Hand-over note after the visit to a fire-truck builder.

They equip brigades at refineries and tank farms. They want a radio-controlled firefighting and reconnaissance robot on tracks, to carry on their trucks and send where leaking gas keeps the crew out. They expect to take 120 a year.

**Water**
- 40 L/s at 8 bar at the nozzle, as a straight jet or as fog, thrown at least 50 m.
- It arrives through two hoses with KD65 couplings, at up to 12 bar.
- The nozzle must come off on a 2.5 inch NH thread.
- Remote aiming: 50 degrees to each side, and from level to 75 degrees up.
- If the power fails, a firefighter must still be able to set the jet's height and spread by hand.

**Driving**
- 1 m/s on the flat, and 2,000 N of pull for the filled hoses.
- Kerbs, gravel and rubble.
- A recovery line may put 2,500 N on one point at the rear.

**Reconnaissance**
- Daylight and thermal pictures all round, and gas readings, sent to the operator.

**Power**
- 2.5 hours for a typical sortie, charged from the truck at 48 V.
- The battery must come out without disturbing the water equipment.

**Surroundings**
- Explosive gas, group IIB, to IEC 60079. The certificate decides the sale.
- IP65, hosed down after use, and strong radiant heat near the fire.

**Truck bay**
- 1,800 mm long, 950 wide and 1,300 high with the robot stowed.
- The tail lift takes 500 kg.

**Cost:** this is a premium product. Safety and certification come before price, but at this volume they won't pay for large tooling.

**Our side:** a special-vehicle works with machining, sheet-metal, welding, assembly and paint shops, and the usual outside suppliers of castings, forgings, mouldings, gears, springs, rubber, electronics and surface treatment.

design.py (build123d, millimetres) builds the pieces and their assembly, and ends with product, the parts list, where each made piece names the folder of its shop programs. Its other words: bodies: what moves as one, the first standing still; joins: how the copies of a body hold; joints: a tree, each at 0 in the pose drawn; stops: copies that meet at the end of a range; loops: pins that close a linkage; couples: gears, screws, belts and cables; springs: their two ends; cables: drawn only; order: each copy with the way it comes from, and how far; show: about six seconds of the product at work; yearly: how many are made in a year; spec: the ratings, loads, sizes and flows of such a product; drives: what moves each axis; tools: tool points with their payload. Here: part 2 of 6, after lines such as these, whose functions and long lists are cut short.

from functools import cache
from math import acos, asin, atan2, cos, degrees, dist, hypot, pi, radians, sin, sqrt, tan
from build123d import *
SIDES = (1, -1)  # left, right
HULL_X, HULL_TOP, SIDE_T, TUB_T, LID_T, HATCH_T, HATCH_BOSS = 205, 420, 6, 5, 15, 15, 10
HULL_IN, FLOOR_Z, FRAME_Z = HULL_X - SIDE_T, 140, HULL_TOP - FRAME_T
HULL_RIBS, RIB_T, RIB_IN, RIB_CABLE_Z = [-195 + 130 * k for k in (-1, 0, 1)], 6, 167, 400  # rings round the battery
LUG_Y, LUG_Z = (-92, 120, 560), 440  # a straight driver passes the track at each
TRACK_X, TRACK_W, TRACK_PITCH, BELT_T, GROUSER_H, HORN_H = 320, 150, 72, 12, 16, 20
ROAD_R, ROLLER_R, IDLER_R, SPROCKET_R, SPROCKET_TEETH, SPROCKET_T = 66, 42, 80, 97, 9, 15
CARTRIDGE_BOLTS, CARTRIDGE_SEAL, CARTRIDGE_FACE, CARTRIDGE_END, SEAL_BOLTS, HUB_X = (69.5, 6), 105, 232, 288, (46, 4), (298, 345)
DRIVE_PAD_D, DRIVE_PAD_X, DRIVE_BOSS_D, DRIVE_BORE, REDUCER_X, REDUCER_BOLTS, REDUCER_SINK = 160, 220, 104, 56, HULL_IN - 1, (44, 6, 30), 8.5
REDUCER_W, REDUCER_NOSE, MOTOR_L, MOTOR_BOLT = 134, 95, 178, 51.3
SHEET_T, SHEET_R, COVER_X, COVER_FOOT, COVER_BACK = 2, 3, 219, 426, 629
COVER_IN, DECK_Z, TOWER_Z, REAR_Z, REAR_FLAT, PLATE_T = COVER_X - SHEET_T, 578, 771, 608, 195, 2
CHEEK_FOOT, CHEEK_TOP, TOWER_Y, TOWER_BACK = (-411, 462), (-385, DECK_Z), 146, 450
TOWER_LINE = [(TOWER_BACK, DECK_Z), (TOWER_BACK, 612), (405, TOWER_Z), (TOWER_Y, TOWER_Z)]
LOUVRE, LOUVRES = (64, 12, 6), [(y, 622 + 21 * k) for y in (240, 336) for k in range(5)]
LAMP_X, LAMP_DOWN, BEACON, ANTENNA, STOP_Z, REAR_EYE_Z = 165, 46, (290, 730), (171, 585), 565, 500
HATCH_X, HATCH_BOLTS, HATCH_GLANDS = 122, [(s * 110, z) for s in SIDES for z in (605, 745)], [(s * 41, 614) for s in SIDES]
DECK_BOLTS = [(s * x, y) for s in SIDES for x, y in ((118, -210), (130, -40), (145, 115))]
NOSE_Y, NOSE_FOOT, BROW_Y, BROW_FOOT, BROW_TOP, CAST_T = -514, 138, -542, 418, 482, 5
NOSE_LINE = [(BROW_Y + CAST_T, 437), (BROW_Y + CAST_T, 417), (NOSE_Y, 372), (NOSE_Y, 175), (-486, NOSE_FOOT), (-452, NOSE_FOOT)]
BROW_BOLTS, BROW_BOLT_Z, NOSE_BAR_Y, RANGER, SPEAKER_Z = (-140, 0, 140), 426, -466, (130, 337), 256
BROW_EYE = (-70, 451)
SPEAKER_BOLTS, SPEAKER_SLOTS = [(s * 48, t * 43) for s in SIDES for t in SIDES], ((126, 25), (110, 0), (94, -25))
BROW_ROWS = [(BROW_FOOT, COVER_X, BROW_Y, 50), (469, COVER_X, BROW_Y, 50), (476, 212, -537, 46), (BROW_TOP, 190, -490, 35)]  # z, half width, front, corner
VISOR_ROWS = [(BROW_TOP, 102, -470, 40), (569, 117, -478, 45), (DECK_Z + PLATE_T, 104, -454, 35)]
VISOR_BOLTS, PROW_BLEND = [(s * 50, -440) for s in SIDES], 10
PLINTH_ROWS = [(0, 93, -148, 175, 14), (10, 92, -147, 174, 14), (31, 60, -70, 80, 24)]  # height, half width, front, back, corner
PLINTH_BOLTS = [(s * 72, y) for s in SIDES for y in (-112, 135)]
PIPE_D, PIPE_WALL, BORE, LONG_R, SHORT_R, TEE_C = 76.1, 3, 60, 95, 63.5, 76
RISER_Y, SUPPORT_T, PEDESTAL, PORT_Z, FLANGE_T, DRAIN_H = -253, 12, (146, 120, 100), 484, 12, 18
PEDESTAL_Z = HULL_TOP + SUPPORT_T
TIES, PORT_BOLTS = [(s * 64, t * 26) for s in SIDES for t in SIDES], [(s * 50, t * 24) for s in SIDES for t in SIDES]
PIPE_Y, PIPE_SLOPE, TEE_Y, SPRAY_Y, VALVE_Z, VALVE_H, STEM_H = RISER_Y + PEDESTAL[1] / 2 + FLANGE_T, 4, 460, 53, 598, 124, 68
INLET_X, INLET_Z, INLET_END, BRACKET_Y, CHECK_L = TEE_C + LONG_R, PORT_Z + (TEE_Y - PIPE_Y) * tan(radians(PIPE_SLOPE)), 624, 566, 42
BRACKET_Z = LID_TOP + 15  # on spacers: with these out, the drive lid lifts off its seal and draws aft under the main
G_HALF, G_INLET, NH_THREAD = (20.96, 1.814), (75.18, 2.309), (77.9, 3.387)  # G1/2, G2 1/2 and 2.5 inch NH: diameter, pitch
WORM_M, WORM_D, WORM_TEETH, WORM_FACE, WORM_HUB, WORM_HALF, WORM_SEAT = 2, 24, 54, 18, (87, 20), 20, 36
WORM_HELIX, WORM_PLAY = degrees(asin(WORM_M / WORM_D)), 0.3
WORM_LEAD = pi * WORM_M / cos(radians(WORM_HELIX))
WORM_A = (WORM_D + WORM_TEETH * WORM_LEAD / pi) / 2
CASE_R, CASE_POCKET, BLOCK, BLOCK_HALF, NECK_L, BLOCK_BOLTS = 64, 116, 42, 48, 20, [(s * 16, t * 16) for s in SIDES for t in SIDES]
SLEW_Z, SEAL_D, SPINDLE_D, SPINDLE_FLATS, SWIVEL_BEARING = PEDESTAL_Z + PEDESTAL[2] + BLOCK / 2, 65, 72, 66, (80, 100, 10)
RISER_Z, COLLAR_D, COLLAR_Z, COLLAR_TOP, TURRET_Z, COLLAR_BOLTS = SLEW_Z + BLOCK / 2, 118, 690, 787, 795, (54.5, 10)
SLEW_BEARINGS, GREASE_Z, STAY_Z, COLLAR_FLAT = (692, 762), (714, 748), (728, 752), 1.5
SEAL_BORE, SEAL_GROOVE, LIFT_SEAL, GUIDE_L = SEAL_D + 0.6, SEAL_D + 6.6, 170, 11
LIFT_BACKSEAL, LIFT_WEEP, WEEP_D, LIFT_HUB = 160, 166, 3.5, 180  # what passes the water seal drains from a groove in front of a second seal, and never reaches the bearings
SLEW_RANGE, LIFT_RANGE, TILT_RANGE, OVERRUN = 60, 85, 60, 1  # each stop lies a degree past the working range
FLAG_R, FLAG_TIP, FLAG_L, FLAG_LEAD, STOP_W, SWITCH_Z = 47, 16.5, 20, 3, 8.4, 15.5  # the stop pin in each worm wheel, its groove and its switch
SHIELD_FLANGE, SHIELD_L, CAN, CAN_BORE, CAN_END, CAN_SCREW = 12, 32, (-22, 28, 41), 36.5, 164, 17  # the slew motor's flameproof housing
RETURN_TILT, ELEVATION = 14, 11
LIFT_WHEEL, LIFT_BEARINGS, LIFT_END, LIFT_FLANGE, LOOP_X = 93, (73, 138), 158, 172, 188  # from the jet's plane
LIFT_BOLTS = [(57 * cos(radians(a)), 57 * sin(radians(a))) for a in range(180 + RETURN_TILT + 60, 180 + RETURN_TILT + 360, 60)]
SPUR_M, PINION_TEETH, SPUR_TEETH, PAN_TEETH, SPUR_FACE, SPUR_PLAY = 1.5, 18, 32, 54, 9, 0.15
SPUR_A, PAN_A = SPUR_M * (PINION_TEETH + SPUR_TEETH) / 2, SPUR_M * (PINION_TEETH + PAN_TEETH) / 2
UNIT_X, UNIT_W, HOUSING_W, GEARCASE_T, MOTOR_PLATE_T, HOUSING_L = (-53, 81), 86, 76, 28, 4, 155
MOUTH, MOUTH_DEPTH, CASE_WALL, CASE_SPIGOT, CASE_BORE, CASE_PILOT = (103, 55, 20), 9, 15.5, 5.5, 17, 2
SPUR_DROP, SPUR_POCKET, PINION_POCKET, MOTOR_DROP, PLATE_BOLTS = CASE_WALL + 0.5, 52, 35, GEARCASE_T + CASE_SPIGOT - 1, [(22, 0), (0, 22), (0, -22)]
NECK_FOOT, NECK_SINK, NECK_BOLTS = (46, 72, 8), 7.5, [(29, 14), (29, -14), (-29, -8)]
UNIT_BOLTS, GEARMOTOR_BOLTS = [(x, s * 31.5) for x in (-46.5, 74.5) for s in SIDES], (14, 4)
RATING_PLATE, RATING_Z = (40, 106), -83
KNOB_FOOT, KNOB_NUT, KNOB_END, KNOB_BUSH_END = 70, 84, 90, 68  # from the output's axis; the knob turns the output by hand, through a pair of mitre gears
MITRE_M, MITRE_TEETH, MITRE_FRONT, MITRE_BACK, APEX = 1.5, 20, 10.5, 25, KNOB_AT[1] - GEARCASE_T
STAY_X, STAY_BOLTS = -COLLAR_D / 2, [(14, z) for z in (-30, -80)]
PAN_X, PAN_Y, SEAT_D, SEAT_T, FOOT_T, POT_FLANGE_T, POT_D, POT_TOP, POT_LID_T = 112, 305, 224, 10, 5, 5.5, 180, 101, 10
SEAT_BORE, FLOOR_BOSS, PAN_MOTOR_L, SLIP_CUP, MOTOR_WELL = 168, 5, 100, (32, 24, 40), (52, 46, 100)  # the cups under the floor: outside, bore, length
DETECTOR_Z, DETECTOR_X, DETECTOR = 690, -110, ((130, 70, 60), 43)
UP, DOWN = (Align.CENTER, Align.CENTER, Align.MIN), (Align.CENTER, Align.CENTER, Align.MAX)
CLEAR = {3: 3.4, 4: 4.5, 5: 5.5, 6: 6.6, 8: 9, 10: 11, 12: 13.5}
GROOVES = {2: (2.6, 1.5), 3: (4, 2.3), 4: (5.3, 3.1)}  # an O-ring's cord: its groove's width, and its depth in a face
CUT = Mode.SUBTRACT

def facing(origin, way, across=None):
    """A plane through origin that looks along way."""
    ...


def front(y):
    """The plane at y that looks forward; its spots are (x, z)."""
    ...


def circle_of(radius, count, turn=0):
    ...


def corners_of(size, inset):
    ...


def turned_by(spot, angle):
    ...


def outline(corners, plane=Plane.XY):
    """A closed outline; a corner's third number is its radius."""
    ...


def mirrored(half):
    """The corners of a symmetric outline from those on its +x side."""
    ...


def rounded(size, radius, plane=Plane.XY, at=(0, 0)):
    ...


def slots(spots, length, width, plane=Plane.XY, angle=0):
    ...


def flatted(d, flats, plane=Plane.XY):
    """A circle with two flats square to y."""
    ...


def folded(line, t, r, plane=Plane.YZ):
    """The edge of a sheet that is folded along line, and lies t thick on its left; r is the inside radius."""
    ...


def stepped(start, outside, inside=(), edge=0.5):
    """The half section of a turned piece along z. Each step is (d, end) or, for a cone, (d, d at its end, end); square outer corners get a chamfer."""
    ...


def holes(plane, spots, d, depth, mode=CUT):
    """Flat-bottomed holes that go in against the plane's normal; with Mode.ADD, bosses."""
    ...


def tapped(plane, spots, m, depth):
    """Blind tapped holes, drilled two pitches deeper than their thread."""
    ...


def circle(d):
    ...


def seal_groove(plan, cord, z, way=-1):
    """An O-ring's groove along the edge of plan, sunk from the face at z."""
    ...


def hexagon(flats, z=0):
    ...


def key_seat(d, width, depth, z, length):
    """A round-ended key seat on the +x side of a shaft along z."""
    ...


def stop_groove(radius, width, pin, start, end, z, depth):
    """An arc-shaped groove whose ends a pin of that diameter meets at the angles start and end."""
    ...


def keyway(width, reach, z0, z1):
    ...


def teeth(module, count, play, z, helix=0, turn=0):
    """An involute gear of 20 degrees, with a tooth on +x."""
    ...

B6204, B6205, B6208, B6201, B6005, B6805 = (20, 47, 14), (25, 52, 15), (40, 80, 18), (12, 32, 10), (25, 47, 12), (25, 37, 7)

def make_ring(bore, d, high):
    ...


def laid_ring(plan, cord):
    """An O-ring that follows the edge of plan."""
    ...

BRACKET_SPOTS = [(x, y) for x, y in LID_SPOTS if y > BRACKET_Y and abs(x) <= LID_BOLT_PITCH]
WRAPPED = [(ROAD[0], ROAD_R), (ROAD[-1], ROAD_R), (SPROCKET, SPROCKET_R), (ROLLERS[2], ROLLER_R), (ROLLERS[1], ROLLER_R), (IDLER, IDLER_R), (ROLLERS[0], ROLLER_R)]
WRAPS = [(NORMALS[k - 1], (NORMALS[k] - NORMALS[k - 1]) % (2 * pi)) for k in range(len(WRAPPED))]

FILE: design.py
SPROCKET_TURN = degrees(WRAPS[2][0] + WRAPS[2][1] / 2)


def on_wheel(k, angle, out):
    (y, z), r = WRAPPED[k % len(WRAPPED)]
    return (y + (r + out) * cos(angle), z + (r + out) * sin(angle))


def track_line(out):
    with BuildSketch() as sketch:
        with BuildLine():
            for k, (start, wrap) in enumerate(WRAPS):
                ThreePointArc(*[on_wheel(k, start + wrap * f, out) for f in (0, 0.5, 1)])
                Line(on_wheel(k, start + wrap, out), on_wheel(k + 1, start + wrap, out))
        make_face()
    return sketch.sketch


def track_links(share):
    """A frame on the cord line for each link, moved on by a share of the pitch: x along the track, z outward."""
    runs = []
    for k, (start, wrap) in enumerate(WRAPS):
        runs.append((wrap * (WRAPPED[k][1] + BELT_T / 2), k, start, wrap))
        runs.append((dist(on_wheel(k, start + wrap, 0), on_wheel(k + 1, start + wrap, 0)), k, start + wrap, 0))
    length = sum(run[0] for run in runs)
    count, first, frames = round(length / TRACK_PITCH), sum(run[0] for run in runs[:4]) + runs[4][0] / 2, []
    for link in range(count):
        s = (first + (link + share) * length / count) % length
        for run, k, start, wrap in runs:
            if s <= run:
                break
            s -= run
        angle = start + wrap * s / run
        way = Vector(-sin(angle), cos(angle))
        frames.append(Location(Plane(Vector(on_wheel(k, angle, BELT_T / 2)) + way * (0 if wrap else s), x_dir=way, z_dir=(cos(angle), sin(angle), 0))))
    return frames


def grouser(side):
    foot = [(-4, 12), (24, 12), (24, 26), (15, 36), (15, TRACK_W / 2 - 1), (-15, TRACK_W / 2 - 1), (-15, 26)]
    crown = [(2, 14), (18, 14), (18, 24), (9, 34), (9, TRACK_W / 2 - 14), (-9, TRACK_W / 2 - 14), (-9, 28)]
    with BuildPart() as part:
        loft([outline([(u, side * v) for u, v in plan], Plane.XY.offset(z)) for plan, z in ((foot, 0), (crown, BELT_T / 2 + GROUSER_H))], ruled=True)
    return part.part


@cache
def make_track():
    with BuildPart() as horns:
        for y in (11, -25):
            extrude(outline([(-13, 0), (-6, -BELT_T / 2 - HORN_H), (6, -BELT_T / 2 - HORN_H), (13, 0)], front(y)), -14)
    with BuildPart() as part:
        with BuildSketch():
            add(track_line(BELT_T))
            add(track_line(0), mode=CUT)
        extrude(amount=TRACK_W / 2, both=True)
        add([link * piece for piece, share in ((grouser(1), 0.25), (grouser(-1), 0.75), (horns.part, 0.5)) for link in track_links(share)], clean=False)
        with Locations(*track_links(0)):
            Box(42, SPROCKET_T + 4, 2 * BELT_T, mode=CUT)
    return part.part


# ---------------------------------------------------------------- track drives

SHAFT_BEARINGS, SPROCKET_X = (228, 268), TRACK_X - SPROCKET_T / 2
SHAFT_KEYS = ((30, 8, 4, 135, 70), (35, 10, 5, 322, 36))  # shaft, width, depth of the seat, middle, length


@cache
def make_sprocket():
    tooth = [(SPROCKET_R - 6, -19), (SPROCKET_R + 6, -15, 8), (SPROCKET_R + 17, -7, 4), (SPROCKET_R + 17, 7, 4), (SPROCKET_R + 6, 15, 8), (SPROCKET_R - 6, 19)]
    with BuildPart() as part:
        with BuildSketch():
            Circle(SPROCKET_R)
            with PolarLocations(0, SPROCKET_TEETH):
                add(outline(tooth))
            Circle(28.1, mode=CUT)
            with PolarLocations(0, SPROCKET_TEETH, 180 / SPROCKET_TEETH):
                add(outline([(40, -7, 6), (82, -22, 7), (82, 22, 7), (40, 7, 6)]), mode=CUT)
        extrude(amount=SPROCKET_T)
    return part.part


@cache
def make_sprocket_hub():
    with BuildPart() as part:
        revolve(stepped(HUB_X[0], [(68, SPROCKET_X), (56, HUB_X[1])], [(35, HUB_X[1])]), Axis.Z)
        keyway(10, 20.8, *HUB_X)
    return part.part


@cache
def make_drive_shaft():
    near, far = SHAFT_BEARINGS
    with BuildPart() as part:
        revolve(stepped(85, [(29.97, 192), (37.9, near - 1), (40.01, near + B6208[2]), (48, far), (40.01, HUB_X[0]), (34.93, HUB_X[1] - 1)]), Axis.Z)
        tapped(Plane.XY.offset(HUB_X[1] - 1), [(0, 0)], 12, 24)
        for seat in SHAFT_KEYS:
            key_seat(*seat)
    return part.part


def drive_pad_blank(stock):
    with BuildPart() as part:
        revolve(stepped(REDUCER_X - 5, [(69.95, REDUCER_X), (DRIVE_BOSS_D, HULL_X), (DRIVE_PAD_D, DRIVE_PAD_X + stock)], [(DRIVE_BORE - stock, DRIVE_PAD_X + stock)], 0), Axis.Z)
        chamfer(part.edges().filter_by(GeomType.CIRCLE).group_by(Axis.Z)[0].sort_by(SortBy.RADIUS)[-1], 0.5)
    return part.part


@cache
def make_drive_pad():
    """Seal-welded into the hull's side, then faced and bored. The reducer's screws lie inside the cartridge's flame path, and the cartridge's own end in blind holes."""
    face = Plane.XY.offset(DRIVE_PAD_X)
    with BuildPart() as part:
        add(drive_pad_blank(0))
        holes(face, circle_of(*REDUCER_BOLTS), CLEAR[8], DRIVE_PAD_X - REDUCER_X)
        holes(face, circle_of(*REDUCER_BOLTS), 14, REDUCER_SINK)
        tapped(face, circle_of(*CARTRIDGE_BOLTS), 8, 10)
    return part.part


def cartridge_blank():
    with BuildPart() as part:  # the 38 bore is the shaft's flame path
        revolve(stepped(REDUCER_X - 5, [(DRIVE_BORE - 0.05, DRIVE_PAD_X), (DRIVE_PAD_D - 4, CARTRIDGE_FACE), (104, CARTRIDGE_END)],
                        [(38.1, SHAFT_BEARINGS[0] - 2), (70, SHAFT_BEARINGS[0]), (B6208[1], CARTRIDGE_END)]), Axis.Z)
    return part.part


@cache
def make_cartridge():
    with BuildPart() as part:
        add(cartridge_blank())
        seal_groove(circle(CARTRIDGE_SEAL + 3), 3, DRIVE_PAD_X, 1)
        holes(Plane.XY.offset(CARTRIDGE_FACE), circle_of(*CARTRIDGE_BOLTS), CLEAR[8], CARTRIDGE_FACE - DRIVE_PAD_X)
        tapped(Plane.XY.offset(CARTRIDGE_END), circle_of(*SEAL_BOLTS, 45), 6, 14)
    return part.part


@cache
def make_seal_cover():
    with BuildPart() as part:
        revolve(stepped(-2, [(B6208[1] - 0.1, 0), (104, 9)], [(70, -0.5), (44, 2), (55, 9)]), Axis.Z)
        holes(Plane.XY.offset(9), circle_of(*SEAL_BOLTS, 45), CLEAR[6], 9)
    return part.part


@cache
def make_reducer_case():
    inlet = facing((-REDUCER_NOSE, 0, -69), (-1, 0, 0))
    with BuildPart() as part:
        Cylinder(72, REDUCER_W, align=DOWN)
        extrude(rounded((130, 130), 10, inlet), -REDUCER_NOSE)
        holes(Plane.XY, [(0, 0)], 70, 6.5)
        holes(Plane.XY, [(0, 0)], 50.2, REDUCER_W - 3)
        holes(inlet, [(0, 0)], 29, 5)
        holes(inlet.offset(-4.9), [(0, 0)], 36.2, REDUCER_NOSE - 30.8)
        holes(inlet, [(0, 0)], 110, 4)
        holes(Plane.XY, circle_of(*REDUCER_BOLTS), 8, 22)
        holes(inlet, corners_of((2 * MOTOR_BOLT,) * 2, 0), 8, 18)
    return part.part


@cache
def make_reducer_output():
    with BuildPart() as part:
        revolve(stepped(3.2 - REDUCER_W, [(50, -6.5)], [(30, -6.5)], 0), Axis.Z)
        keyway(8, 18.3, -REDUCER_W, 0)
    return part.part


@cache
def make_reducer_input():
    with BuildPart() as part:
        revolve(stepped(5, [(36, REDUCER_NOSE - 26)], [(22, 50), (0, REDUCER_NOSE - 26)], 0), Axis.Z)
        keyway(6, 13.8, 0, 50)
    return part.part


@cache
def make_motor_stator():
    with BuildPart() as part:
        extrude(rounded((130, 130), 10), -14)
        extrude(outline(mirrored([(26, -60), (60, -26), (60, 26), (26, 60)])), -MOTOR_L)
        Cylinder(54.98, 3, align=UP)
        holes(Plane.XY.offset(3), [(0, 0)], 25.2, MOTOR_L + 3)
        holes(Plane.XY.offset(-14), [(0, 0)], 70.6, MOTOR_L - 14)
        holes(Plane.XY, corners_of((2 * MOTOR_BOLT,) * 2, 0), CLEAR[8], 14)
    return part.part


@cache
def make_motor_rotor():
    with BuildPart() as part:
        revolve(stepped(-MOTOR_L - 60, [(10, -MOTOR_L - 45), (25, -MOTOR_L + 0.3), (70, -14.3), (25, 4), (21.98, 48)], edge=0), Axis.Z)
        with Locations((11, 0, 28)):
            Box(5, 5.98, 36)
    return part.part


# ---------------------------------------------------------------- covers

CHEEK_LEAN = atan2(CHEEK_TOP[0] - CHEEK_FOOT[0], CHEEK_TOP[1] - CHEEK_FOOT[1])
CHEEK = facing((0, *CHEEK_TOP), (0, -cos(CHEEK_LEAN), sin(CHEEK_LEAN)))
LAMPS, BROW_BACK = [(s * LAMP_X, -LAMP_DOWN) for s in SIDES], CHEEK_FOOT[0] - 0.5
TOWER_LEAN = atan2(TOWER_LINE[1][0] - TOWER_LINE[2][0], TOWER_LINE[2][1] - TOWER_LINE[1][1])
TOWER_REAR = facing((DETECTOR_X, TOWER_BACK - (DETECTOR_Z - TOWER_LINE[1][1]) * tan(TOWER_LEAN), DETECTOR_Z), (0, cos(TOWER_LEAN), sin(TOWER_LEAN)))
SIDE_LINE = [(CHEEK_FOOT[0], COVER_FOOT), (COVER_BACK, COVER_FOOT), (COVER_BACK, DECK_Z), *TOWER_LINE, (TOWER_Y, DECK_Z), CHEEK_TOP, CHEEK_FOOT]


def louvre(drop):
    length, width, high = LOUVRE
    with BuildPart() as part:
        with BuildSketch(front(-width / 2)):
            Polygon((-length / 2, -drop), (length / 2, -drop), (length / 2 - high, high - drop), (high - length / 2, high - drop), align=None)
        with BuildSketch(front(width / 2 - 0.02)):
            Polygon((-length / 2, -drop), (length / 2, -drop), (length / 2 - 0.01, 0.01 - drop), (0.01 - length / 2, 0.01 - drop), align=None)
        loft(ruled=True)
        if drop:
            with Locations((0, -0.01, -drop)):
                Box(length, width - 0.02, 1, align=DOWN)
    return part.part


def cover_side(side):
    """Lies outside up, with x along the robot."""
    with BuildPart() as part:
        extrude(outline(SIDE_LINE), -SHEET_T)
        with Locations(*LOUVRES):
            add(louvre(0))
            add(louvre(SHEET_T), mode=CUT)
        holes(Plane.XY, [(y, LUG_Z) for y in LUG_Y], CLEAR[6], SHEET_T)
        if side > 0:
            holes(Plane.XY, [BEACON], 16.5, SHEET_T)
        else:
            mirror(about=Plane.YZ, mode=Mode.REPLACE)
    return part.part


def make_left_cover():
    return cover_side(1)


def make_right_cover():
    return cover_side(-1)


def make_cover_deck():
    top = Plane.XY.offset(DECK_Z)
    with BuildPart() as part:
        extrude(folded([(TOWER_Y, DECK_Z), CHEEK_TOP, CHEEK_FOOT], SHEET_T, SHEET_R), COVER_IN, both=True)
        extrude(outline(mirrored([(100, -125), (118, -10), (118, 5)]), CHEEK), -8, mode=CUT)
        extrude(outline(mirrored([(118, -383), (118, -365), (104, -350), (104, -70, 10)]), top), -4, mode=CUT)
        holes(CHEEK, LAMPS, 64.5, SHEET_T)
        holes(top, DECK_BOLTS, 6.4, SHEET_T)
        holes(top, [(0, SPRAY_Y)], 30, SHEET_T)
    return part.part


def make_tower_hood():
    top = facing((PAN_X, PAN_Y, TOWER_Z), (0, 0, 1))
    with BuildPart() as part:
        extrude(folded([*TOWER_LINE, (TOWER_Y, DECK_Z - SHEET_T)], SHEET_T, SHEET_R), COVER_IN, both=True)
        extrude(rounded((190, 150), 12, front(TOWER_Y), (0, 669)), -SHEET_T, mode=CUT)  # service opening
        holes(front(TOWER_Y), HATCH_BOLTS, 6.4, SHEET_T)
        holes(top, [(0, 0)], SEAT_BORE, SHEET_T)
        holes(TOWER_REAR, [(0, s * DETECTOR[1]) for s in SIDES], CLEAR[5], SHEET_T)
    return part.part


def make_rear_hood():
    back, shoulder, hip = facing((0, COVER_BACK, 0), (0, 1, 0), (-1, 0, 0)), (REAR_FLAT, REAR_Z), (COVER_X, DECK_Z + 2)
    start = tuple(a + (b - a) * 0.14 for a, b in zip(shoulder, hip))
    with BuildPart() as part:
        extrude(folded(mirrored([hip, shoulder]), SHEET_T, SHEET_R, front(TOWER_BACK)), TOWER_BACK - COVER_BACK + 8)
        for line in ([hip, start], [(-x, z) for x, z in (start, hip)]):
            extrude(folded(line, SHEET_T, SHEET_R, front(COVER_BACK - 8)), -5.5)
        extrude(folded([(COVER_BACK, DECK_Z), (COVER_BACK, REAR_Z), (COVER_BACK - 8, REAR_Z)], SHEET_T, SHEET_R), REAR_FLAT - 6, both=True)
        extrude(outline(mirrored([(COVER_IN, COVER_FOOT), (COVER_IN, DECK_Z), (REAR_FLAT + 3, REAR_Z - 8)]), back), -SHEET_T)
        for s in SIDES:  # open below, so that the cover lifts off the couplings
            extrude(outline([(s * (INLET_X - 43), COVER_FOOT), (s * (INLET_X - 43), INLET_Z + 43, 42), (s * (COVER_IN + 6), INLET_Z + 43, 42), (s * (COVER_IN + 6), COVER_FOOT)][::s], back), SHEET_T, both=True, mode=CUT)
        holes(back, [(0, STOP_Z), (0, REAR_EYE_Z)], 22.5, SHEET_T)
        holes(Plane.XY.offset(REAR_Z), [(s * ANTENNA[0], ANTENNA[1]) for s in SIDES], 16.5, SHEET_T)
    return part.part


def make_tower_hatch():
    face = front(TOWER_Y - SHEET_T)
    with BuildPart() as part:
        extrude(folded([(TOWER_LINE[2][0] - 4, TOWER_Z + SHEET_T), (TOWER_Y - SHEET_T, TOWER_Z + SHEET_T), (TOWER_Y - SHEET_T, DECK_Z + PLATE_T + 0.5)], SHEET_T, SHEET_R + SHEET_T), HATCH_X, both=True)
        holes(Plane.XY.offset(TOWER_Z + SHEET_T), [(PAN_X, PAN_Y)], SEAT_D + 3, SHEET_T)
        with Locations((PAN_X, PAN_Y, TOWER_Z)):
            Box(SEAT_D + 3, SEAT_D, SHEET_T, align=(Align.CENTER, Align.MIN, Align.MIN), mode=CUT)
        holes(face, HATCH_BOLTS, CLEAR[5], SHEET_T)
        holes(face, HATCH_GLANDS, 16.5, SHEET_T)
    return part.part


def make_deck_plate():
    top = Plane.XY.offset(PLATE_T)
    with BuildPart() as part:
        extrude(outline(mirrored([(119, CHEEK_TOP[0] + 0.5), (132, -200), (162, TOWER_Y - 3, 4)])), PLATE_T)
        holes(top, [(0, RISER_Y)], 170, PLATE_T)
        extrude(outline(mirrored([(55, CHEEK_TOP[0]), (55, RISER_Y)])), PLATE_T, mode=CUT)  # open under the plinth, so that it draws off the riser
        holes(top, DECK_BOLTS + [(x, RISER_Y + y) for x, y in PLINTH_BOLTS], CLEAR[5], PLATE_T)
        holes(top, [(0, SPRAY_Y)], 28, PLATE_T)
    return part.part

def prow(rows, back, wall=0):
    """A solid through rows (z, half width, front, corner radius), square at the back; with wall, the room inside it."""
    sections = []
    for k, (z, half, nose, corner) in enumerate(rows):
        z -= wall * (k >= len(rows) - 2 or k > 0) * (1 if k == len(rows) - 1 or k > 1 else 0.6)
        sections.append(outline(mirrored([(half - wall, nose + wall, corner - wall), (half - wall, back)]), Plane.XY.offset(z)))
    with BuildPart() as part:
        loft(sections, ruled=True)
        ridges = [edge for edge in part.edges() if edge.bounding_box().size.Z < 0.01 and edge.center().Z > rows[0][0] + 1 and edge.center().Y < back - 0.1]
        fillet(ridges, PROW_BLEND - wall)
    return part.part


def make_brow():
    with BuildPart() as part:
        add(prow(BROW_ROWS, BROW_BACK))
        add(prow(BROW_ROWS, BROW_BACK, CAST_T), mode=CUT)
        holes(front(BROW_Y - 1), [(x, BROW_BOLT_Z) for x in BROW_BOLTS], CLEAR[6], CAST_T + 2)
        holes(front(BROW_Y - 1), [BROW_EYE], 16.5, CAST_T + 2)
        holes(Plane.XY.offset(BROW_TOP), VISOR_BOLTS, CLEAR[6], CAST_T)
    return part.part


def visor_blank():
    with BuildPart() as part:
        add(prow(VISOR_ROWS, CHEEK_TOP[0]))
        add(prow(VISOR_ROWS, CHEEK_TOP[0], CAST_T), mode=CUT)
        for x, y in VISOR_BOLTS:
            with Locations((x, y + 8, BROW_TOP)):
                Box(14, 36, 14, align=(Align.CENTER, Align.MAX, Align.MIN))
    return part.part


def make_visor():
    with BuildPart() as part:
        add(visor_blank())
        holes(Plane.XY.offset(BROW_TOP + 14), VISOR_BOLTS, 6, 14)
    return part.part


def plinth_form(wall=0):
    with BuildPart() as part:
        loft([rounded((2 * (half - wall * (k < 2)), back - nose - 2 * wall * (k < 2)), corner - wall * (k < 2), Plane.XY.offset(z - wall * (0, 0.6, 1)[k]), (0, (nose + back) / 2))
              for k, (z, half, nose, back, corner) in enumerate(PLINTH_ROWS)], ruled=True)
    return part.part


def plinth_blank():
    with BuildPart() as part:
        add(plinth_form())
        add(plinth_form(CAST_T), mode=CUT)
        for x, y in PLINTH_BOLTS:
            add(Pos(x, y) * Cylinder(7, 30, align=UP, mode=Mode.PRIVATE) & plinth_form(CAST_T / 2))
        holes(Plane.XY.offset(PLINTH_ROWS[-1][0]), [(0, 0)], 108, 8)
    return part.part


def make_plinth():
    with BuildPart() as part:
        add(plinth_blank())
        tapped(facing((0, 0, 0), (0, 0, -1)), [(x, -y) for x, y in PLINTH_BOLTS], 5, 10)
    return part.part


def make_nose():
    lean = atan2(NOSE_LINE[2][0] - NOSE_LINE[1][0], NOSE_LINE[1][1] - NOSE_LINE[2][1])
    flare = facing((0, *NOSE_LINE[1]), (0, -cos(lean), -sin(lean)))
    with BuildPart() as part:
        extrude(folded(NOSE_LINE, SHEET_T, SHEET_R), HULL_X, both=True)
        for s in SIDES:
            extrude(outline([(s * 165, -4), (s * 210, -4), (s * 210, 30), (s * 165, 30)], flare), 15, both=True, mode=CUT)
        holes(front(NOSE_LINE[0][0]), [(x, BROW_BOLT_Z) for x in BROW_BOLTS], CLEAR[6], SHEET_T)
        holes(Plane.XY.offset(FLOOR_Z), [(x, NOSE_BAR_Y) for x in BROW_BOLTS], CLEAR[6], SHEET_T)
        holes(front(NOSE_Y), [(s * RANGER[0], RANGER[1]) for s in SIDES], 18.5, SHEET_T)
        holes(front(NOSE_Y), [(0, SPEAKER_Z)], 70, SHEET_T)
        holes(front(NOSE_Y), [(x, SPEAKER_Z + z) for x, z in SPEAKER_BOLTS], CLEAR[4], SHEET_T)
    return part.part


def make_speaker_cover():
    back = facing((0, 0, 0), (0, 0, -1))
    with BuildPart() as part:
        extrude(outline(mirrored([(66, -56, 22), (82, 56, 12)])), 12)
        chamfer(part.edges().group_by(Axis.Z)[-1], 6)
        extrude(rounded((120, 68), 9), 9, mode=CUT)
        for length, y in SPEAKER_SLOTS:
            extrude(slots([(0, y)], length, 5), 12, mode=CUT)
        tapped(back, SPEAKER_BOLTS, 4, 7.5)
    return part.part


# ---------------------------------------------------------------- pipework; all but the spray valve, its stem and the couplings lies under the cover

PIPE_L = (TEE_Y - PIPE_Y) / cos(radians(PIPE_SLOPE)) - TEE_C
SPRAY_FOOT = PORT_Z + (SPRAY_Y - PIPE_Y) * tan(radians(PIPE_SLOPE)) + PIPE_D / 2 - 6


def make_monitor_support():
    with BuildPart() as part:  # welded on over two ribs
        extrude(rounded((PEDESTAL[0] + 14, HULL_RIBS[1] - HULL_RIBS[0] + 16), 12, at=(0, (HULL_RIBS[0] + HULL_RIBS[1]) / 2)), SUPPORT_T)
        extrude(rounded((96, 90), 12, at=(0, RISER_Y)), SUPPORT_T, mode=CUT)
        holes(Plane.XY.offset(SUPPORT_T), [(x, RISER_Y + y) for x, y in TIES], 8, SUPPORT_T)
    return part.part


DRAIN = facing((0, -PEDESTAL[1] / 2, DRAIN_H), (0, -1, 0))  # at the waterway's lowest point


def make_pedestal():
    width, length, high = PEDESTAL
    top, port = Plane.XY.offset(high + 2), facing((0, length / 2, PORT_Z - PEDESTAL_Z), (0, 1, 0))
    with BuildPart() as part:
        Box(width, length, high, align=UP)
        holes(top, [(0, 0)], 89.9, 2, Mode.ADD)
        holes(top, [(0, 0)], SEAL_GROOVE, GROOVES[4][0] + GUIDE_L)
        holes(top, [(0, 0)], SEAL_BORE, 20)
        holes(top, [(0, 0)], BORE, high - 8)
        holes(port, [(0, 0)], BORE - 2, length / 2)
        holes(port, [(0, 0)], SEAL_D + 7, GROOVES[4][1])
        holes(DRAIN, [(0, 0)], 16, 15)  # M16 x 1.5
        holes(DRAIN, [(0, 0)], 14.5, 40)
        tapped(port, PORT_BOLTS, 8, 16)
        holes(top, TIES, CLEAR[8], high + 2)
    return part.part


def make_guide_bush():
    with BuildPart() as part:  # centres the slew spindle's foot at its seal
        revolve(stepped(-GUIDE_L, [(SEAL_GROOVE + 0.05, 0)], [(SEAL_D, 0)]), Axis.Z)
    return part.part


def make_pipe_flange():
    with BuildPart() as part:
        extrude(rounded((124, 82), 12), FLANGE_T)
        holes(Plane.XY.offset(FLANGE_T), [(0, 0)], BORE + 4, FLANGE_T)
        holes(Plane.XY.offset(FLANGE_T), PORT_BOLTS, CLEAR[8], FLANGE_T)
    return part.part


PIPE_FRAME = Location(facing((0, PIPE_Y, PORT_Z), (0, cos(radians(PIPE_SLOPE)), sin(radians(PIPE_SLOPE)))))


def make_main_pipe():
    with BuildPart() as part:
        revolve(stepped(-5, [(PIPE_D, PIPE_L)], [(PIPE_D - 2 * PIPE_WALL, PIPE_L)], 0), Axis.Z)
        split(bisect_by=Plane(PIPE_FRAME.inverse() * Location(facing((0, PIPE_Y, PORT_Z), (0, 1, 0)))), keep=Keep.TOP)
        holes(Plane(PIPE_FRAME.inverse() * Pos(0, SPRAY_Y, SPRAY_FOOT + 10)), [(0, 0)], 21.5, 16)
    return part.part


def make_loop_pipe():
    return make_ring(PIPE_D - 2 * PIPE_WALL, PIPE_D, LOOP_X - LONG_R)


@cache
def make_elbow(radius, angle):
    """Starts along z and bends toward x."""
    with BuildPart() as part:
        with BuildSketch():
            Circle(PIPE_D / 2)
            Circle(PIPE_D / 2 - PIPE_WALL, mode=CUT)
        revolve(axis=Axis((radius, 0, 0), (0, 1, 0)), revolution_arc=angle)
    return part.part


def make_tee():
    with BuildPart() as part:
        for d, mode in ((PIPE_D, Mode.ADD), (PIPE_D - 2 * PIPE_WALL, CUT)):
            holes(Plane.YZ.offset(TEE_C), [(0, 0)], d, 2 * TEE_C, mode)
            Cylinder(d / 2 - 0.1, TEE_C, align=DOWN, mode=mode)
    return part.part


@cache
def make_inlet_stub():
    end = INLET_END - TEE_Y - LONG_R
    with BuildPart() as part:  # G2 1/2 socket
        revolve(stepped(0, [(PIPE_D, BRACKET_Y + 5 - TEE_Y - LONG_R), (86, end)], [(PIPE_D - 2 * PIPE_WALL, end - 28), (76, end - 22), (G_INLET[0], end)]), Axis.Z)
    return part.part


def make_pipe_bracket():
    top, face = INLET_Z + 44, front(BRACKET_Y)
    with BuildPart() as part:
        extrude(folded([(BRACKET_Y, 480), (BRACKET_Y, BRACKET_Z), (614, BRACKET_Z)], 5, 7), 90, both=True)
        extrude(outline(mirrored([(90, 470), (104, 484), (215, 484, 20), (215, top, 30), (127, top, 30), (65, 488, 15)]), face), -5)
        holes(face, [(s * INLET_X, INLET_Z) for s in SIDES], PIPE_D + 0.4, 5)
        extrude(slots(BRACKET_SPOTS, 16, CLEAR[8], Plane.XY.offset(BRACKET_Z), 90), 5, mode=CUT)
    return part.part


@cache
def make_check_valve():
    with BuildPart() as part:
        revolve(stepped(-20, [(G_INLET[0], 0), (80, 8), (88, CHECK_L)], [(62, CHECK_L - 22), (G_INLET[0], CHECK_L)], 1), Axis.Z)
    return part.part


@cache
def make_hose_coupling():
    with BuildPart() as part:  # KD65 claw coupling
        revolve(stepped(-20, [(G_INLET[0], 0), (84, 8), (84, 96, 14), (96, 34)], [(60, 24), (78, 34)], 1), Axis.Z)
        with Locations((0, 0, 34)), PolarLocations(43, 2, 90):
            Box(7, 24, 14, align=UP)
        with Locations((0, 0, 43)), PolarLocations(40, 2, 90):
            Box(10, 24, 5, align=UP)
    return part.part


def make_spray_riser():
    end = VALVE_Z - SPRAY_FOOT + 13
    with BuildPart() as part:
        revolve(stepped(0, [(21.3, end - 17), (18.5, end - 13), (G_HALF[0], end)], [(10, end)]), Axis.Z)
    return part.part


def make_spray_valve():
    with BuildPart() as part:
        extrude(hexagon(34), 46)
        extrude(rounded((40, 38), 5, Plane.XY.offset(46)), VALVE_H - 58)
        extrude(hexagon(36, VALVE_H - 12), 12)
        extrude(rounded((44, 50), 8, Plane.XY.offset(22), (-38, 0)), VALVE_H - 26)
        holes(Plane.XY.offset(VALVE_H + 4), [(-38 + u, v) for u, v in corners_of((44, 50), 8)], 8, 8, Mode.ADD)
        for x, y, way in ((16, 4, (0, 1, 0)), (-12, -16, (-1, 0, 0))):  # pilot tubes
            with Locations(Location(facing((x, y, 82), way, (0, 0, 1)))):
                Torus(27, 4)
                with Locations(*[(s * 26, 0) for s in SIDES]):  # their union nuts
                    Cylinder(7, 22, rotation=(90, 0, 0))
        holes(front(-28), [(-38 + u, 70 + v) for u, v in corners_of((44, VALVE_H - 26), 11)], 7, 4, Mode.ADD)  # the coil cover's screws
        holes(front(-23), [(0, 34)], 14, 10, Mode.ADD)  # the strainer's plug
        revolve(stepped(0, [(G_HALF[0], 16), (12, VALVE_H - 16), (G_HALF[0], VALVE_H)], edge=0), Axis.Z, mode=CUT)
    return part.part


def make_spray_stem():
    with BuildPart() as part:
        revolve(stepped(-13, [(G_HALF[0], -4), (18, 0), (28, STEM_H), (18, STEM_H + 4), (G_HALF[0], STEM_H + 13)], [(12, STEM_H + 13)]), Axis.Z)
    return part.part


def make_spray_nozzle():
    with BuildPart() as part:
        extrude(hexagon(24), 17)
        revolve(stepped(17, [(16, 21), (22, 30), (22, 10, 38)], edge=0), Axis.Z)
        revolve(stepped(0, [(G_HALF[0], 15), (8, 30), (4, 38)], edge=0), Axis.Z, mode=CUT)
    return part.part


# ---------------------------------------------------------------- worm pairs: the wheel on z, the worm at +x along y

WORM_TIP, WORM_ROOT, WHEEL_TIP = WORM_D + 2 * WORM_M, WORM_D - 2.5 * WORM_M, WORM_TEETH * WORM_LEAD / pi + 3 * WORM_M
WORM_GAP = WORM_LEAD / 2 - 2.5 * WORM_M * tan(radians(20)) + WORM_PLAY / 2  # the groove's width at its root
WORM_OUT, LIFT_WHEEL_BORE = BLOCK_HALF + NECK_L, SWIVEL_BEARING[0] + 0.09
WORM_CUT = (WORM_TIP, WORM_ROOT, WORM_LEAD, WORM_GAP, 4 * WORM_LEAD, -4 * WORM_LEAD)  # tip, root, lead, gap, from, to
LIFT_KEY = (80, 8, 4.5, LIFT_WHEEL, 20)
OUTPUT_KEYS, KNOB_KEYS = [[(10, 3, 1.8, z, 10) for z in middles] for middles in ((-22.5, -35), (18, KNOB_FOOT + 5.6))]
SLEW_TIES = [(-y, x) for x, y in TIES]
SLEW_SWITCH, LIFT_SWITCH = facing((-CASE_R, 0, -SWITCH_Z), (-1, 0, 0)), facing((0, CASE_R, SWITCH_Z), (0, 1, 0))
SWITCH_IN, SWITCH_DEPTH, WEEP = CASE_R - FLAG_R - 10, CASE_R - FLAG_R, facing((*turned_by((CASE_R, 0), 150), -SWITCH_Z), (*turned_by((1, 0), 150), 0), (0, 0, 1))
# A pin in each wheel's side runs in a groove of its case, whose ends are the stops. The home switch sees it at the lower end, so that homing always runs one way
SLEW_STOPS, LIFT_STOPS = (-SLEW_RANGE - OVERRUN, SLEW_RANGE + OVERRUN), (-ELEVATION - OVERRUN, LIFT_RANGE - ELEVATION + OVERRUN)
SLEW_FLAG, LIFT_FLAG = 180 - FLAG_LEAD + SLEW_RANGE, 90 - FLAG_LEAD + ELEVATION
FLAGS = [facing((*turned_by((FLAG_R, 0), angle), s * FLAG_TIP), (0, 0, s)) for angle, s in ((SLEW_FLAG, -1), (LIFT_FLAG, 1))]
SLEW_WORM_END, SLEW_MOTOR_BOLTS, CAN_GLAND = 6 - BLOCK_HALF - SHIELD_L, circle_of(*GEARMOTOR_BOLTS, 45), facing((CAN[1], 0, CAN_END - 18), (1, 0, 0))
OUTPUT_NUT = APEX + MITRE_FRONT
OUTPUT_END = [(8, OUTPUT_NUT + 1), (6.2, OUTPUT_NUT + 3), (9.95, 0.3 - CASE_PILOT)]  # M8, and the seat of mitre gear, spur wheel and sleeve


def worm_blank(end, steps):
    with BuildPart() as part:
        revolve(stepped(end, [*steps, (11.8, -WORM_SEAT - 11), (12.01, -WORM_SEAT), (17, -WORM_HALF), (WORM_TIP, WORM_HALF), (17, WORM_SEAT), (12.01, WORM_SEAT + 10)], edge=0.4), Axis.Z)
    return part.part


def worm_thread():
    flare = (WORM_TIP + 1 - WORM_ROOT) / 2 * tan(radians(20))
    groove = outline([(WORM_ROOT / 2, -WORM_GAP / 2), (WORM_TIP / 2 + 0.5, -WORM_GAP / 2 - flare), (WORM_TIP / 2 + 0.5, WORM_GAP / 2 + flare), (WORM_ROOT / 2, WORM_GAP / 2)], Plane.XZ)
    turn = sweep(groove, Edge.make_helix(WORM_LEAD, WORM_LEAD, WORM_D / 2), is_frenet=True, mode=Mode.PRIVATE)
    for k in range(-4, 4):
        add(Pos(Z=k * WORM_LEAD) * turn, mode=CUT, clean=False)


def slew_worm_blank():
    return worm_blank(SLEW_WORM_END, [])


def lift_worm_blank():
    return worm_blank(OUTPUT_NUT - 6 - WORM_OUT, [(d, z - WORM_OUT) for d, z in OUTPUT_END])


def make_slew_worm():
    with BuildPart() as part:
        add(slew_worm_blank())
        with Locations((0, 0, SLEW_WORM_END)):
            Box(14, 5.1, 13, align=UP, mode=CUT)
        worm_thread()
    return part.part


def make_lift_worm():
    with BuildPart() as part:
        add(lift_worm_blank())
        for *seat, z, length in OUTPUT_KEYS:
            key_seat(*seat, z - WORM_OUT, length)
        worm_thread()
    return part.part


def wheel_flank(r, z, side):
    """The spot at this radius and height up to which the worm's thread, with the play, sweeps the gap on +x."""
    pitch, reach = WORM_A - WORM_D / 2, []
    for turn in [radians(k / 4) for k in range(-120, 121)]:
        across = WORM_A - r * cos(turn)
        out = hypot(across, z) - WORM_D / 2
        if out <= 1.25 * WORM_M:
            half = (WORM_LEAD + WORM_PLAY) / 4 - out * tan(radians(20))
            reach.append(side * (turn - (r * sin(turn) - WORM_LEAD * atan2(z, across) / (2 * pi)) / pitch) + half / pitch)
    return turned_by((r, 0), side * degrees(max(reach)))


def wheel_gap(z):
    root = WORM_A - sqrt((WORM_D / 2 + 1.15 * WORM_M) ** 2 - z ** 2)
    flanks = [[wheel_flank(root + (WHEEL_TIP / 2 + 0.4 - root) * k / 4, z, side) for k in range(5)] for side in SIDES]
    with BuildSketch(Plane.XY.offset(z)) as sketch:
        with BuildLine():
            for k in (0, -1):
                Spline(*flanks[k])
                Line(flanks[0][k], flanks[1][k])
        make_face()
    return sketch.sketch


@cache
def worm_teeth():
    """Throated bronze teeth, which touch the worm along a line: 250 MPa at 80 N m and 320 at 130, where CuSn12Ni bears 520. The gear maker supplies the wheels finish-bored."""
    d, high = WORM_HUB
    with BuildPart() as gap:
        loft([wheel_gap((WORM_FACE + 1) * k / 6) for k in range(-3, 4)])
    with BuildPart() as part:
        revolve(stepped(-high / 2, [(d, -WORM_FACE / 2), (WHEEL_TIP, WORM_FACE / 2), (d, high / 2)], edge=0), Axis.Z)
        Torus(WORM_A, WORM_D / 2 - WORM_M, mode=CUT)
        with PolarLocations(0, WORM_TEETH, 180 / WORM_TEETH):
            add(gap.part, mode=CUT, clean=False)
    return part.part


def make_slew_wheel():
    with BuildPart() as part:
        add(worm_teeth())
        extrude(flatted(SPINDLE_D + 0.1, SPINDLE_FLATS + 0.08), WORM_HUB[1], both=True, mode=CUT)
        holes(FLAGS[0], [(0, 0)], 6, FLAG_L)
    return part.part


def make_lift_wheel():
    with BuildPart() as part:
        add(worm_teeth())
        Cylinder(LIFT_WHEEL_BORE / 2, WORM_HUB[1], mode=CUT)
        holes(FLAGS[1], [(0, 0)], 6, FLAG_L)
        keyway(8, 42.8, -WORM_HUB[1], WORM_HUB[1])
    return part.part


def worm_block(ears=False):
    """What the two worm cases share."""
    with BuildSketch(Plane.XY.offset(-BLOCK / 2)) as sketch:
        Circle(CASE_R)
        with Locations((WORM_A + BLOCK / 2, 0)):
            Rectangle(60, 2 * BLOCK_HALF, align=(Align.MAX, Align.CENTER))
        if ears:
            RectangleRounded(72, PEDESTAL[0], 8)
        fillet([v for v in sketch.vertices() if abs(hypot(v.X, v.Y) - CASE_R) < 0.01 and abs(v.Y) > 1], 6.5 if ears else 10.5)
    extrude(sketch.sketch, BLOCK)


def worm_bore(switch):
    ends = [facing((WORM_A, s * BLOCK_HALF, 0), (0, s, 0)) for s in SIDES]
    holes(ends[0], [(0, 0)], B6201[1], 2 * BLOCK_HALF)
    for end in ends:
        tapped(end, BLOCK_BOLTS, 4, 10)
    holes(switch, [(0, 0)], 8, SWITCH_DEPTH)  # M8 x 1, for the home switch
    holes(switch, [(0, 0)], 7, SWITCH_DEPTH + 1.6)
    with Locations(Location(switch.offset(-SWITCH_DEPTH - 1.6))):
        Cone(0, 3.5, 2.1, align=DOWN, mode=CUT)


def make_slew_case():
    top = Plane.XY.offset(BLOCK / 2)
    with BuildPart() as part:
        worm_block(ears=True)
        holes(top, [(0, 0)], CASE_POCKET, (BLOCK + WORM_HUB[1]) / 2)
        holes(top, [(0, 0)], SEAL_D + 1, BLOCK)
        holes(Plane.XY.offset(2 - BLOCK / 2), [(0, 0)], 90, 2)
        holes(top, SLEW_TIES, CLEAR[8], BLOCK)
        stop_groove(FLAG_R, STOP_W, 6, *[SLEW_FLAG + stop for stop in SLEW_STOPS], 0, -FLAG_TIP - 0.5)
        holes(WEEP, [(0, 0)], 4.5, CASE_R - SEAL_D / 2)  # drains what passes the water seal
        worm_bore(SLEW_SWITCH)
    return part.part


def make_lift_case():
    end = Plane.XY.offset(LIFT_END - LIFT_WHEEL)
    with BuildPart() as part:
        worm_block()
        Cylinder(CASE_R, LIFT_END - LIFT_WHEEL, align=UP)
        holes(end, [(0, 0)], SWIVEL_BEARING[1], LIFT_END - LIFT_BEARINGS[1])
        holes(end, [(0, 0)], 95, LIFT_END - LIFT_WHEEL - BLOCK / 2)
        holes(end, [(0, 0)], WORM_HUB[0] + 2, LIFT_END)
        holes(Plane.XY.offset(WORM_HUB[1] / 2 + 0.5), [(0, 0)], CASE_POCKET, BLOCK)
        stop_groove(FLAG_R, STOP_W, 6, *[LIFT_FLAG + stop for stop in LIFT_STOPS], 0, FLAG_TIP + 0.5)
        tapped(end, LIFT_BOLTS, 6, 14)
        worm_bore(LIFT_SWITCH)
    return part.part


def block_lid(length, bore, depth):
    with BuildPart() as part:
        extrude(rounded((BLOCK, BLOCK), 4), length)
        Cylinder(B6201[1] / 2 - 0.015, 2, align=DOWN)
        holes(facing((0, 0, -2), (0, 0, -1)), [(0, 0)], bore, depth)
        holes(Plane.XY.offset(length), BLOCK_BOLTS, CLEAR[4], length)
    return part.part


@cache
def make_worm_cap():
    return block_lid(6, 27, 2)


@cache
def make_worm_neck():
    foot = Plane.XY.offset(NECK_L)
    with BuildPart() as part:
        add(block_lid(NECK_L, 27, NECK_L + 2))
        extrude(rounded(NECK_FOOT, 4, foot), -NECK_FOOT[2])
        holes(foot.offset(CASE_PILOT - 0.2), [(0, 0)], B6201[1] - 0.03, CASE_PILOT, Mode.ADD)
        holes(foot.offset(CASE_PILOT), [(0, 0)], 27, NECK_L)
        holes(foot, BLOCK_BOLTS, CLEAR[4], NECK_L)
        holes(foot, BLOCK_BOLTS, 7.5, NECK_SINK)
        holes(foot, [(y, x) for x, y in NECK_BOLTS], CLEAR[5], NECK_FOOT[2])
    return part.part


def motor_face(x):
    """The holes that a 36 mm gearmotor takes in a plate below z = 0."""
    holes(Plane.XY, [(x, 0)], 20.2, MOTOR_PLATE_T)
    holes(Plane.XY, [(x + u, v) for u, v in circle_of(*GEARMOTOR_BOLTS)], CLEAR[3], MOTOR_PLATE_T)


def make_slew_motor_plate():
    """The end shield of the slew motor's housing. Its spigot, its bore round the worm's shank and its close screw holes are flame paths."""
    pilot, seat, flange = facing((0, 0, -2), (0, 0, -1)), Plane.XY.offset(SHIELD_L), Plane.XY.offset(SHIELD_FLANGE)
    with BuildPart() as part:
        extrude(rounded((BLOCK, BLOCK), 4), SHIELD_FLANGE)
        Cylinder(CAN_BORE / 2 - 0.04, SHIELD_L, align=UP)
        Cylinder(B6201[1] / 2 - 0.05, 2, align=DOWN)
        holes(pilot, [(0, 0)], 27, 1.5)
        holes(seat, [(0, 0)], 12, SHIELD_L + 2)
        holes(seat, [(0, 0)], 20.2, 2.5)
        holes(flange, BLOCK_BOLTS, CLEAR[4], SHIELD_FLANGE)
        holes(flange, BLOCK_BOLTS, 7.5, 4.5)
        holes(pilot, SLEW_MOTOR_BOLTS, 3.2, SHIELD_L + 2)
        holes(pilot, SLEW_MOTOR_BOLTS, 6.5, 6)
        tapped(facing((0.04 - CAN_BORE / 2, 0, CAN_SCREW), (-1, 0, 0)), [(0, 0)], 5, 7.5)
    return part.part


def make_slew_motor_housing():
    near, far, high = CAN
    with BuildPart() as part:
        with Locations(((near + far) / 2, 0, SHIELD_FLANGE)):
            Box(far - near, high, CAN_END - SHIELD_FLANGE, align=UP)
        for d, depth in ((CAN_BORE, SHIELD_L + 2), (CAN_BORE - 0.2, CAN_END - 4)):
            holes(facing((0, 0, 0), (0, 0, -1)), [(0, 0)], d, depth)
        holes(CAN_GLAND, [(0, 0)], 16, 14)  # M16 x 1.5
        holes(facing((near, 0, CAN_SCREW), (-1, 0, 0)), [(0, 0)], CLEAR[5], 5)
    return part.part


@cache
def make_gearmotor(length):
    with BuildPart() as part:
        revolve(stepped(-length, [(32, 8 - length), (35, -0.4 * length), (36, 0), (20, 2)], [(0, -12), (8.1, 2)]), Axis.Z)
        holes(Plane.XY, circle_of(*GEARMOTOR_BOLTS), 3, 8)
    return part.part


@cache
def make_gearmotor_shaft():
    with BuildPart() as part:
        revolve(stepped(-11.9, [(8, 3)], edge=0), Axis.Z)
        extrude(flatted(8, 5, Plane.XY.offset(3)), 15)
    return part.part


@cache
def make_home_switch():
    with BuildPart() as part:
        revolve(stepped(-6, [(8, 24), (5, 30)], edge=0), Axis.Z)
    return part.part


# ---------------------------------------------------------------- swivels

RISER_TOP, SHIELD_SEAL, SPINDLE_FOOT = SLEW_BEARINGS[1] + 22, LIFT_BEARINGS[0] - 3.5, PEDESTAL_Z + PEDESTAL[2] - 17


def riser_flange(stock):
    spigot = CASE_POCKET - 0.1 + 2 * stock
    with BuildPart() as part:
        revolve(stepped(WORM_HUB[1] / 2 + 0.3 - BLOCK / 2, [(WORM_HUB[0], -5), (CASE_POCKET - 1.1, spigot, stock - 4.5), (spigot, -stock), (164, 10)], [(74, 2), (105.1, 10)], 0), Axis.Z)
    return part.part


def make_riser_flange():
    with BuildPart() as part:
        add(riser_flange(0))
        holes(Plane.XY.offset(10), TIES, CLEAR[8], 10)
    return part.part


def make_riser():
    nut = SLEW_BEARINGS[1] + SWIVEL_BEARING[2]
    with BuildPart() as part:
        revolve(stepped(RISER_Z + 2, [(105, 612), (105, 87, 674), (87, SLEW_BEARINGS[0]), (80, nut - 2.5), (77.8, nut), (80, RISER_TOP)], [(89, 612), (89, 73, 668), (73, RISER_TOP)]), Axis.Z)
    return part.part


def make_slew_spindle():
    foot = SLEW_Z - WORM_HUB[1] / 2
    with BuildPart() as part:
        revolve(stepped(SPINDLE_FOOT, [(SEAL_D - 2.5, SEAL_D - 0.08, SPINDLE_FOOT + 3), (SEAL_D - 0.08, foot), (SEAL_D - 0.08, SPINDLE_D, foot + 4), (SPINDLE_D, TURRET_Z)],
                        [(BORE, RISER_Z), (BORE, SPINDLE_D - 2 * PIPE_WALL, RISER_Z + 20), (SPINDLE_D - 2 * PIPE_WALL, TURRET_Z)]), Axis.Z)
        with Locations(*[(0, s * (SPINDLE_FLATS / 2 + 5), foot) for s in SIDES]):
            Box(SPINDLE_D, 10, WORM_HUB[1] + 1, align=UP, mode=CUT)
    return part.part


COLLAR_SPOTS = circle_of(*COLLAR_BOLTS, 18)
BRACKET_BOLTS = [spot for spot in COLLAR_SPOTS if spot[1] > 30]
GREASE_WAY = (cos(radians(-40)), sin(radians(-40)), 0)


def make_collar():
    with BuildPart() as part:
        revolve(stepped(COLLAR_Z, [(COLLAR_D - 3, COLLAR_Z + 7), (COLLAR_D, COLLAR_TOP)], [(SWIVEL_BEARING[1], COLLAR_TOP)]), Axis.Z)
        tapped(Plane.XY.offset(COLLAR_TOP), COLLAR_SPOTS, 5, 13)
        tapped(facing((0, 0, COLLAR_Z), (0, 0, -1)), circle_of(COLLAR_BOLTS[0] - 0.7, 6), 4, 10)
        holes(facing((STAY_X, 0, 0), (-1, 0, 0)), [(0, -z) for z in STAY_Z], 5, 12)
        for z in GREASE_Z:
            holes(facing(Vector(GREASE_WAY) * COLLAR_D / 2 + Vector(0, 0, z), GREASE_WAY, (0, 0, 1)), [(0, 0)], 5, 12)
        with Locations((0, -COLLAR_D / 2, GREASE_Z[0])):
            Box(COLLAR_D, 2 * COLLAR_FLAT, GREASE_Z[1] - GREASE_Z[0], align=UP, mode=CUT)
    return part.part


def make_collar_ring():
    with BuildPart() as part:
        revolve(stepped(-9, [(COLLAR_D, 0), (SWIVEL_BEARING[1] - 0.1, 2)], [(88, -1), (95, 2)]), Axis.Z)
        holes(Plane.XY, circle_of(COLLAR_BOLTS[0] - 0.7, 6), CLEAR[4], 9)
    return part.part


def turret_flange(stock):
    foot, spigot = SLEW_BEARINGS[1] + SWIVEL_BEARING[2], SWIVEL_BEARING[1] - 0.1 + 2 * stock
    with BuildPart() as part:
        revolve(stepped(foot, [(SWIVEL_BEARING[1] - 1.1, spigot, foot + 0.5 + stock), (spigot, COLLAR_TOP - stock), (COLLAR_D, TURRET_Z)], [(94, COLLAR_TOP - 1), (SPINDLE_D + 0.1, TURRET_Z)], 0), Axis.Z)
    return part.part


def make_turret_flange():
    with BuildPart() as part:
        add(turret_flange(0))
        holes(Plane.XY.offset(TURRET_Z), COLLAR_SPOTS, CLEAR[5], TURRET_Z - COLLAR_TOP)
    return part.part


def swivel_spacer(length):
    with BuildPart() as part:
        revolve(stepped(0, [(WORM_HUB[0], length)], [(80.3, length)]), Axis.Z)
    return part.part


def make_slew_spacer():
    return swivel_spacer(SLEW_BEARINGS[1] - SLEW_BEARINGS[0] - SWIVEL_BEARING[2])


def make_lift_spacer():
    return swivel_spacer(LIFT_BEARINGS[1] - LIFT_WHEEL - WORM_HUB[1] / 2)


@cache
def make_ring_nut():
    with BuildPart() as part:  # M80 x 1.5
        revolve(stepped(0, [(89, 9.5)], [(80, 9.5)]), Axis.Z)
        holes(Plane.XY.offset(9.5), circle_of(42.4, 4), 2.5, 4)
    return part.part


def make_lift_spindle():
    nut = LIFT_BEARINGS[1] + SWIVEL_BEARING[2]
    with BuildPart() as part:
        revolve(stepped(SHORT_R, [(PIPE_D, SHORT_R + 2.5), (90, SHIELD_SEAL - 2), (85.1, SHIELD_SEAL + 2), (90, LIFT_BEARINGS[0]), (80, nut - 2.5), (77.8, nut), (80, nut + 10),
                                  (SEAL_D, LIFT_HUB - 2), (SEAL_D, SEAL_D - 2.5, LIFT_HUB + 2)],
                        [(PIPE_D - 2 * PIPE_WALL, BORE, SHORT_R + 14), (BORE, LIFT_HUB + 2)]), Axis.Z)
        key_seat(*LIFT_KEY)
    return part.part


def make_lift_shield():
    with BuildPart() as part:  # carries the inner bearing, so that the two stand on either side of the wheel
        revolve(stepped(-5.5, [(CASE_POCKET + 6, 0), (CASE_POCKET + 0.08, 9)], [(90.2, 0.5), (SWIVEL_BEARING[1], 9)]), Axis.Z)
    return part.part


def lift_flange_blank():
    grooves = [(LIFT_BACKSEAL, SEAL_D + 3.3, GROOVES[2][0]), (LIFT_WEEP - 2, SEAL_GROOVE, 4), (LIFT_SEAL, SEAL_GROOVE, GROOVES[4][0])]  # start, diameter, width
    with BuildPart() as part:
        revolve(stepped(LIFT_BEARINGS[1] + SWIVEL_BEARING[2], [(SWIVEL_BEARING[1] - 0.1, LIFT_END), (2 * CASE_R, LIFT_FLANGE), (84, LIFT_HUB), (PIPE_D, LOOP_X)],
                        [(94, LIFT_END + 0.5), *[step for at, d, width in grooves for step in ((SEAL_BORE, at), (d, at + width))], (SEAL_BORE, LOOP_X)], 0.3), Axis.Z)
    return part.part


def make_lift_flange():
    with BuildPart() as part:
        add(lift_flange_blank())
        holes(Plane.XY.offset(LIFT_FLANGE), LIFT_BOLTS, CLEAR[6], LIFT_FLANGE - LIFT_END)
        holes(front(-CASE_R), [(0, LIFT_WEEP)], WEEP_D, CASE_R - SEAL_D / 2)  # the weep hole, straight down
    return part.part


# ---------------------------------------------------------------- red drive units

def unit_plan(plane=Plane.XY):
    return rounded((UNIT_X[1] - UNIT_X[0], UNIT_W), 6, plane, (sum(UNIT_X) / 2, 0))

def mouth_plan(grow=0, z=0):
    return rounded((MOUTH[0] + 2 * grow, MOUTH[1] + 2 * grow), MOUTH[2] + grow, Plane.XY.offset(z), (sum(UNIT_X) / 2, 0))


def spur_blank(count, hub, end, bore):
    with BuildPart() as part:
        revolve(stepped(0, [(SPUR_M * (count + 2), SPUR_FACE), (hub, end)], [(bore, end)], 0), Axis.Z)
    return part.part


PINION, SPUR_WHEEL, PAN_WHEEL = (PINION_TEETH, 20, 16, 8), (SPUR_TEETH, 20, -APEX - MITRE_BACK - SPUR_DROP, 10), (PAN_TEETH, 31, 20.5, 25)  # teeth, hub, length, bore


def spur(count, hub, end, bore):
    extrude(teeth(SPUR_M, count, SPUR_PLAY, 0), SPUR_FACE)
    Cylinder(hub / 2, end, align=UP)
    holes(Plane.XY.offset(end), [(0, 0)], bore, end)


@cache
def make_pinion():
    with BuildPart() as part:
        spur(*PINION)
        holes(front(-10), [(0, 12.5)], 4, 8)
    return part.part


@cache
def make_spur_wheel():
    with BuildPart() as part:
        spur(*SPUR_WHEEL)
        keyway(3, 6.4, 0, SPUR_WHEEL[2])
    return part.part


@cache
def make_gear_case():
    floor = Plane.XY.offset(-CASE_WALL)
    with BuildPart() as part:
        extrude(unit_plan(), -GEARCASE_T)
        extrude(mouth_plan(-0.1), -GEARCASE_T - CASE_SPIGOT)
        seal_groove(mouth_plan(1.2), 2, -GEARCASE_T, 1)
        holes(floor, [(0, 0)], SPUR_POCKET, GEARCASE_T)
        holes(floor, [(SPUR_A, 0)], PINION_POCKET, GEARCASE_T)
        for d, depth in ((B6201[1], CASE_PILOT), (27, CASE_PILOT + 0.5), (CASE_BORE, CASE_WALL)):
            holes(Plane.XY, [(0, 0)], d, depth)
        holes(Plane.XY, UNIT_BOLTS, 5, GEARCASE_T)
        tapped(Plane.XY, NECK_BOLTS, 5, 9.5)
        tapped(facing((SPUR_A, 0, -GEARCASE_T - CASE_SPIGOT), (0, 0, -1)), PLATE_BOLTS, 3, 8)
    return part.part


@cache
def make_unit_seal():
    return laid_ring(mouth_plan(1.2), 2)


@cache
def make_output_sleeve():
    with BuildPart() as part:  # the turning side of the output's flame path
        revolve(stepped(-SPUR_DROP, [(CASE_BORE - 0.2, -CASE_PILOT)], [(10, -CASE_PILOT)], 0.3), Axis.Z)
    return part.part


@cache
def make_motor_plate():
    with BuildPart() as part:
        revolve(stepped(-MOTOR_PLATE_T, [(52, -1), (PINION_POCKET - 0.05, 0)], edge=0.3), Axis.Z)
        motor_face(0)
        holes(Plane.XY, PLATE_BOLTS, CLEAR[3], MOTOR_PLATE_T)
    return part.part


RATING_FACE = facing((UNIT_X[0], 0, RATING_Z), (-1, 0, 0))


@cache
def make_rating_plate():
    with BuildPart() as part:
        extrude(rounded(RATING_PLATE, 4), SHEET_T)
        holes(Plane.XY.offset(SHEET_T), corners_of(RATING_PLATE, 6), CLEAR[4], SHEET_T)
    return part.part


def housing_plan(z, grow=0):
    return outline([(-38 - grow, -36 - grow, 5 + grow), (78 + grow, -36 - grow, 32 + grow), (78 + grow, 36 + grow, 32 + grow), (-38 - grow, 36 + grow, 5 + grow)], Plane.XY.offset(z))


def blended(plan, high):
    with BuildPart() as part:
        extrude(plan, high)
        fillet(part.edges().filter_by(Axis.Z, reverse=True), 2)
    return part.part
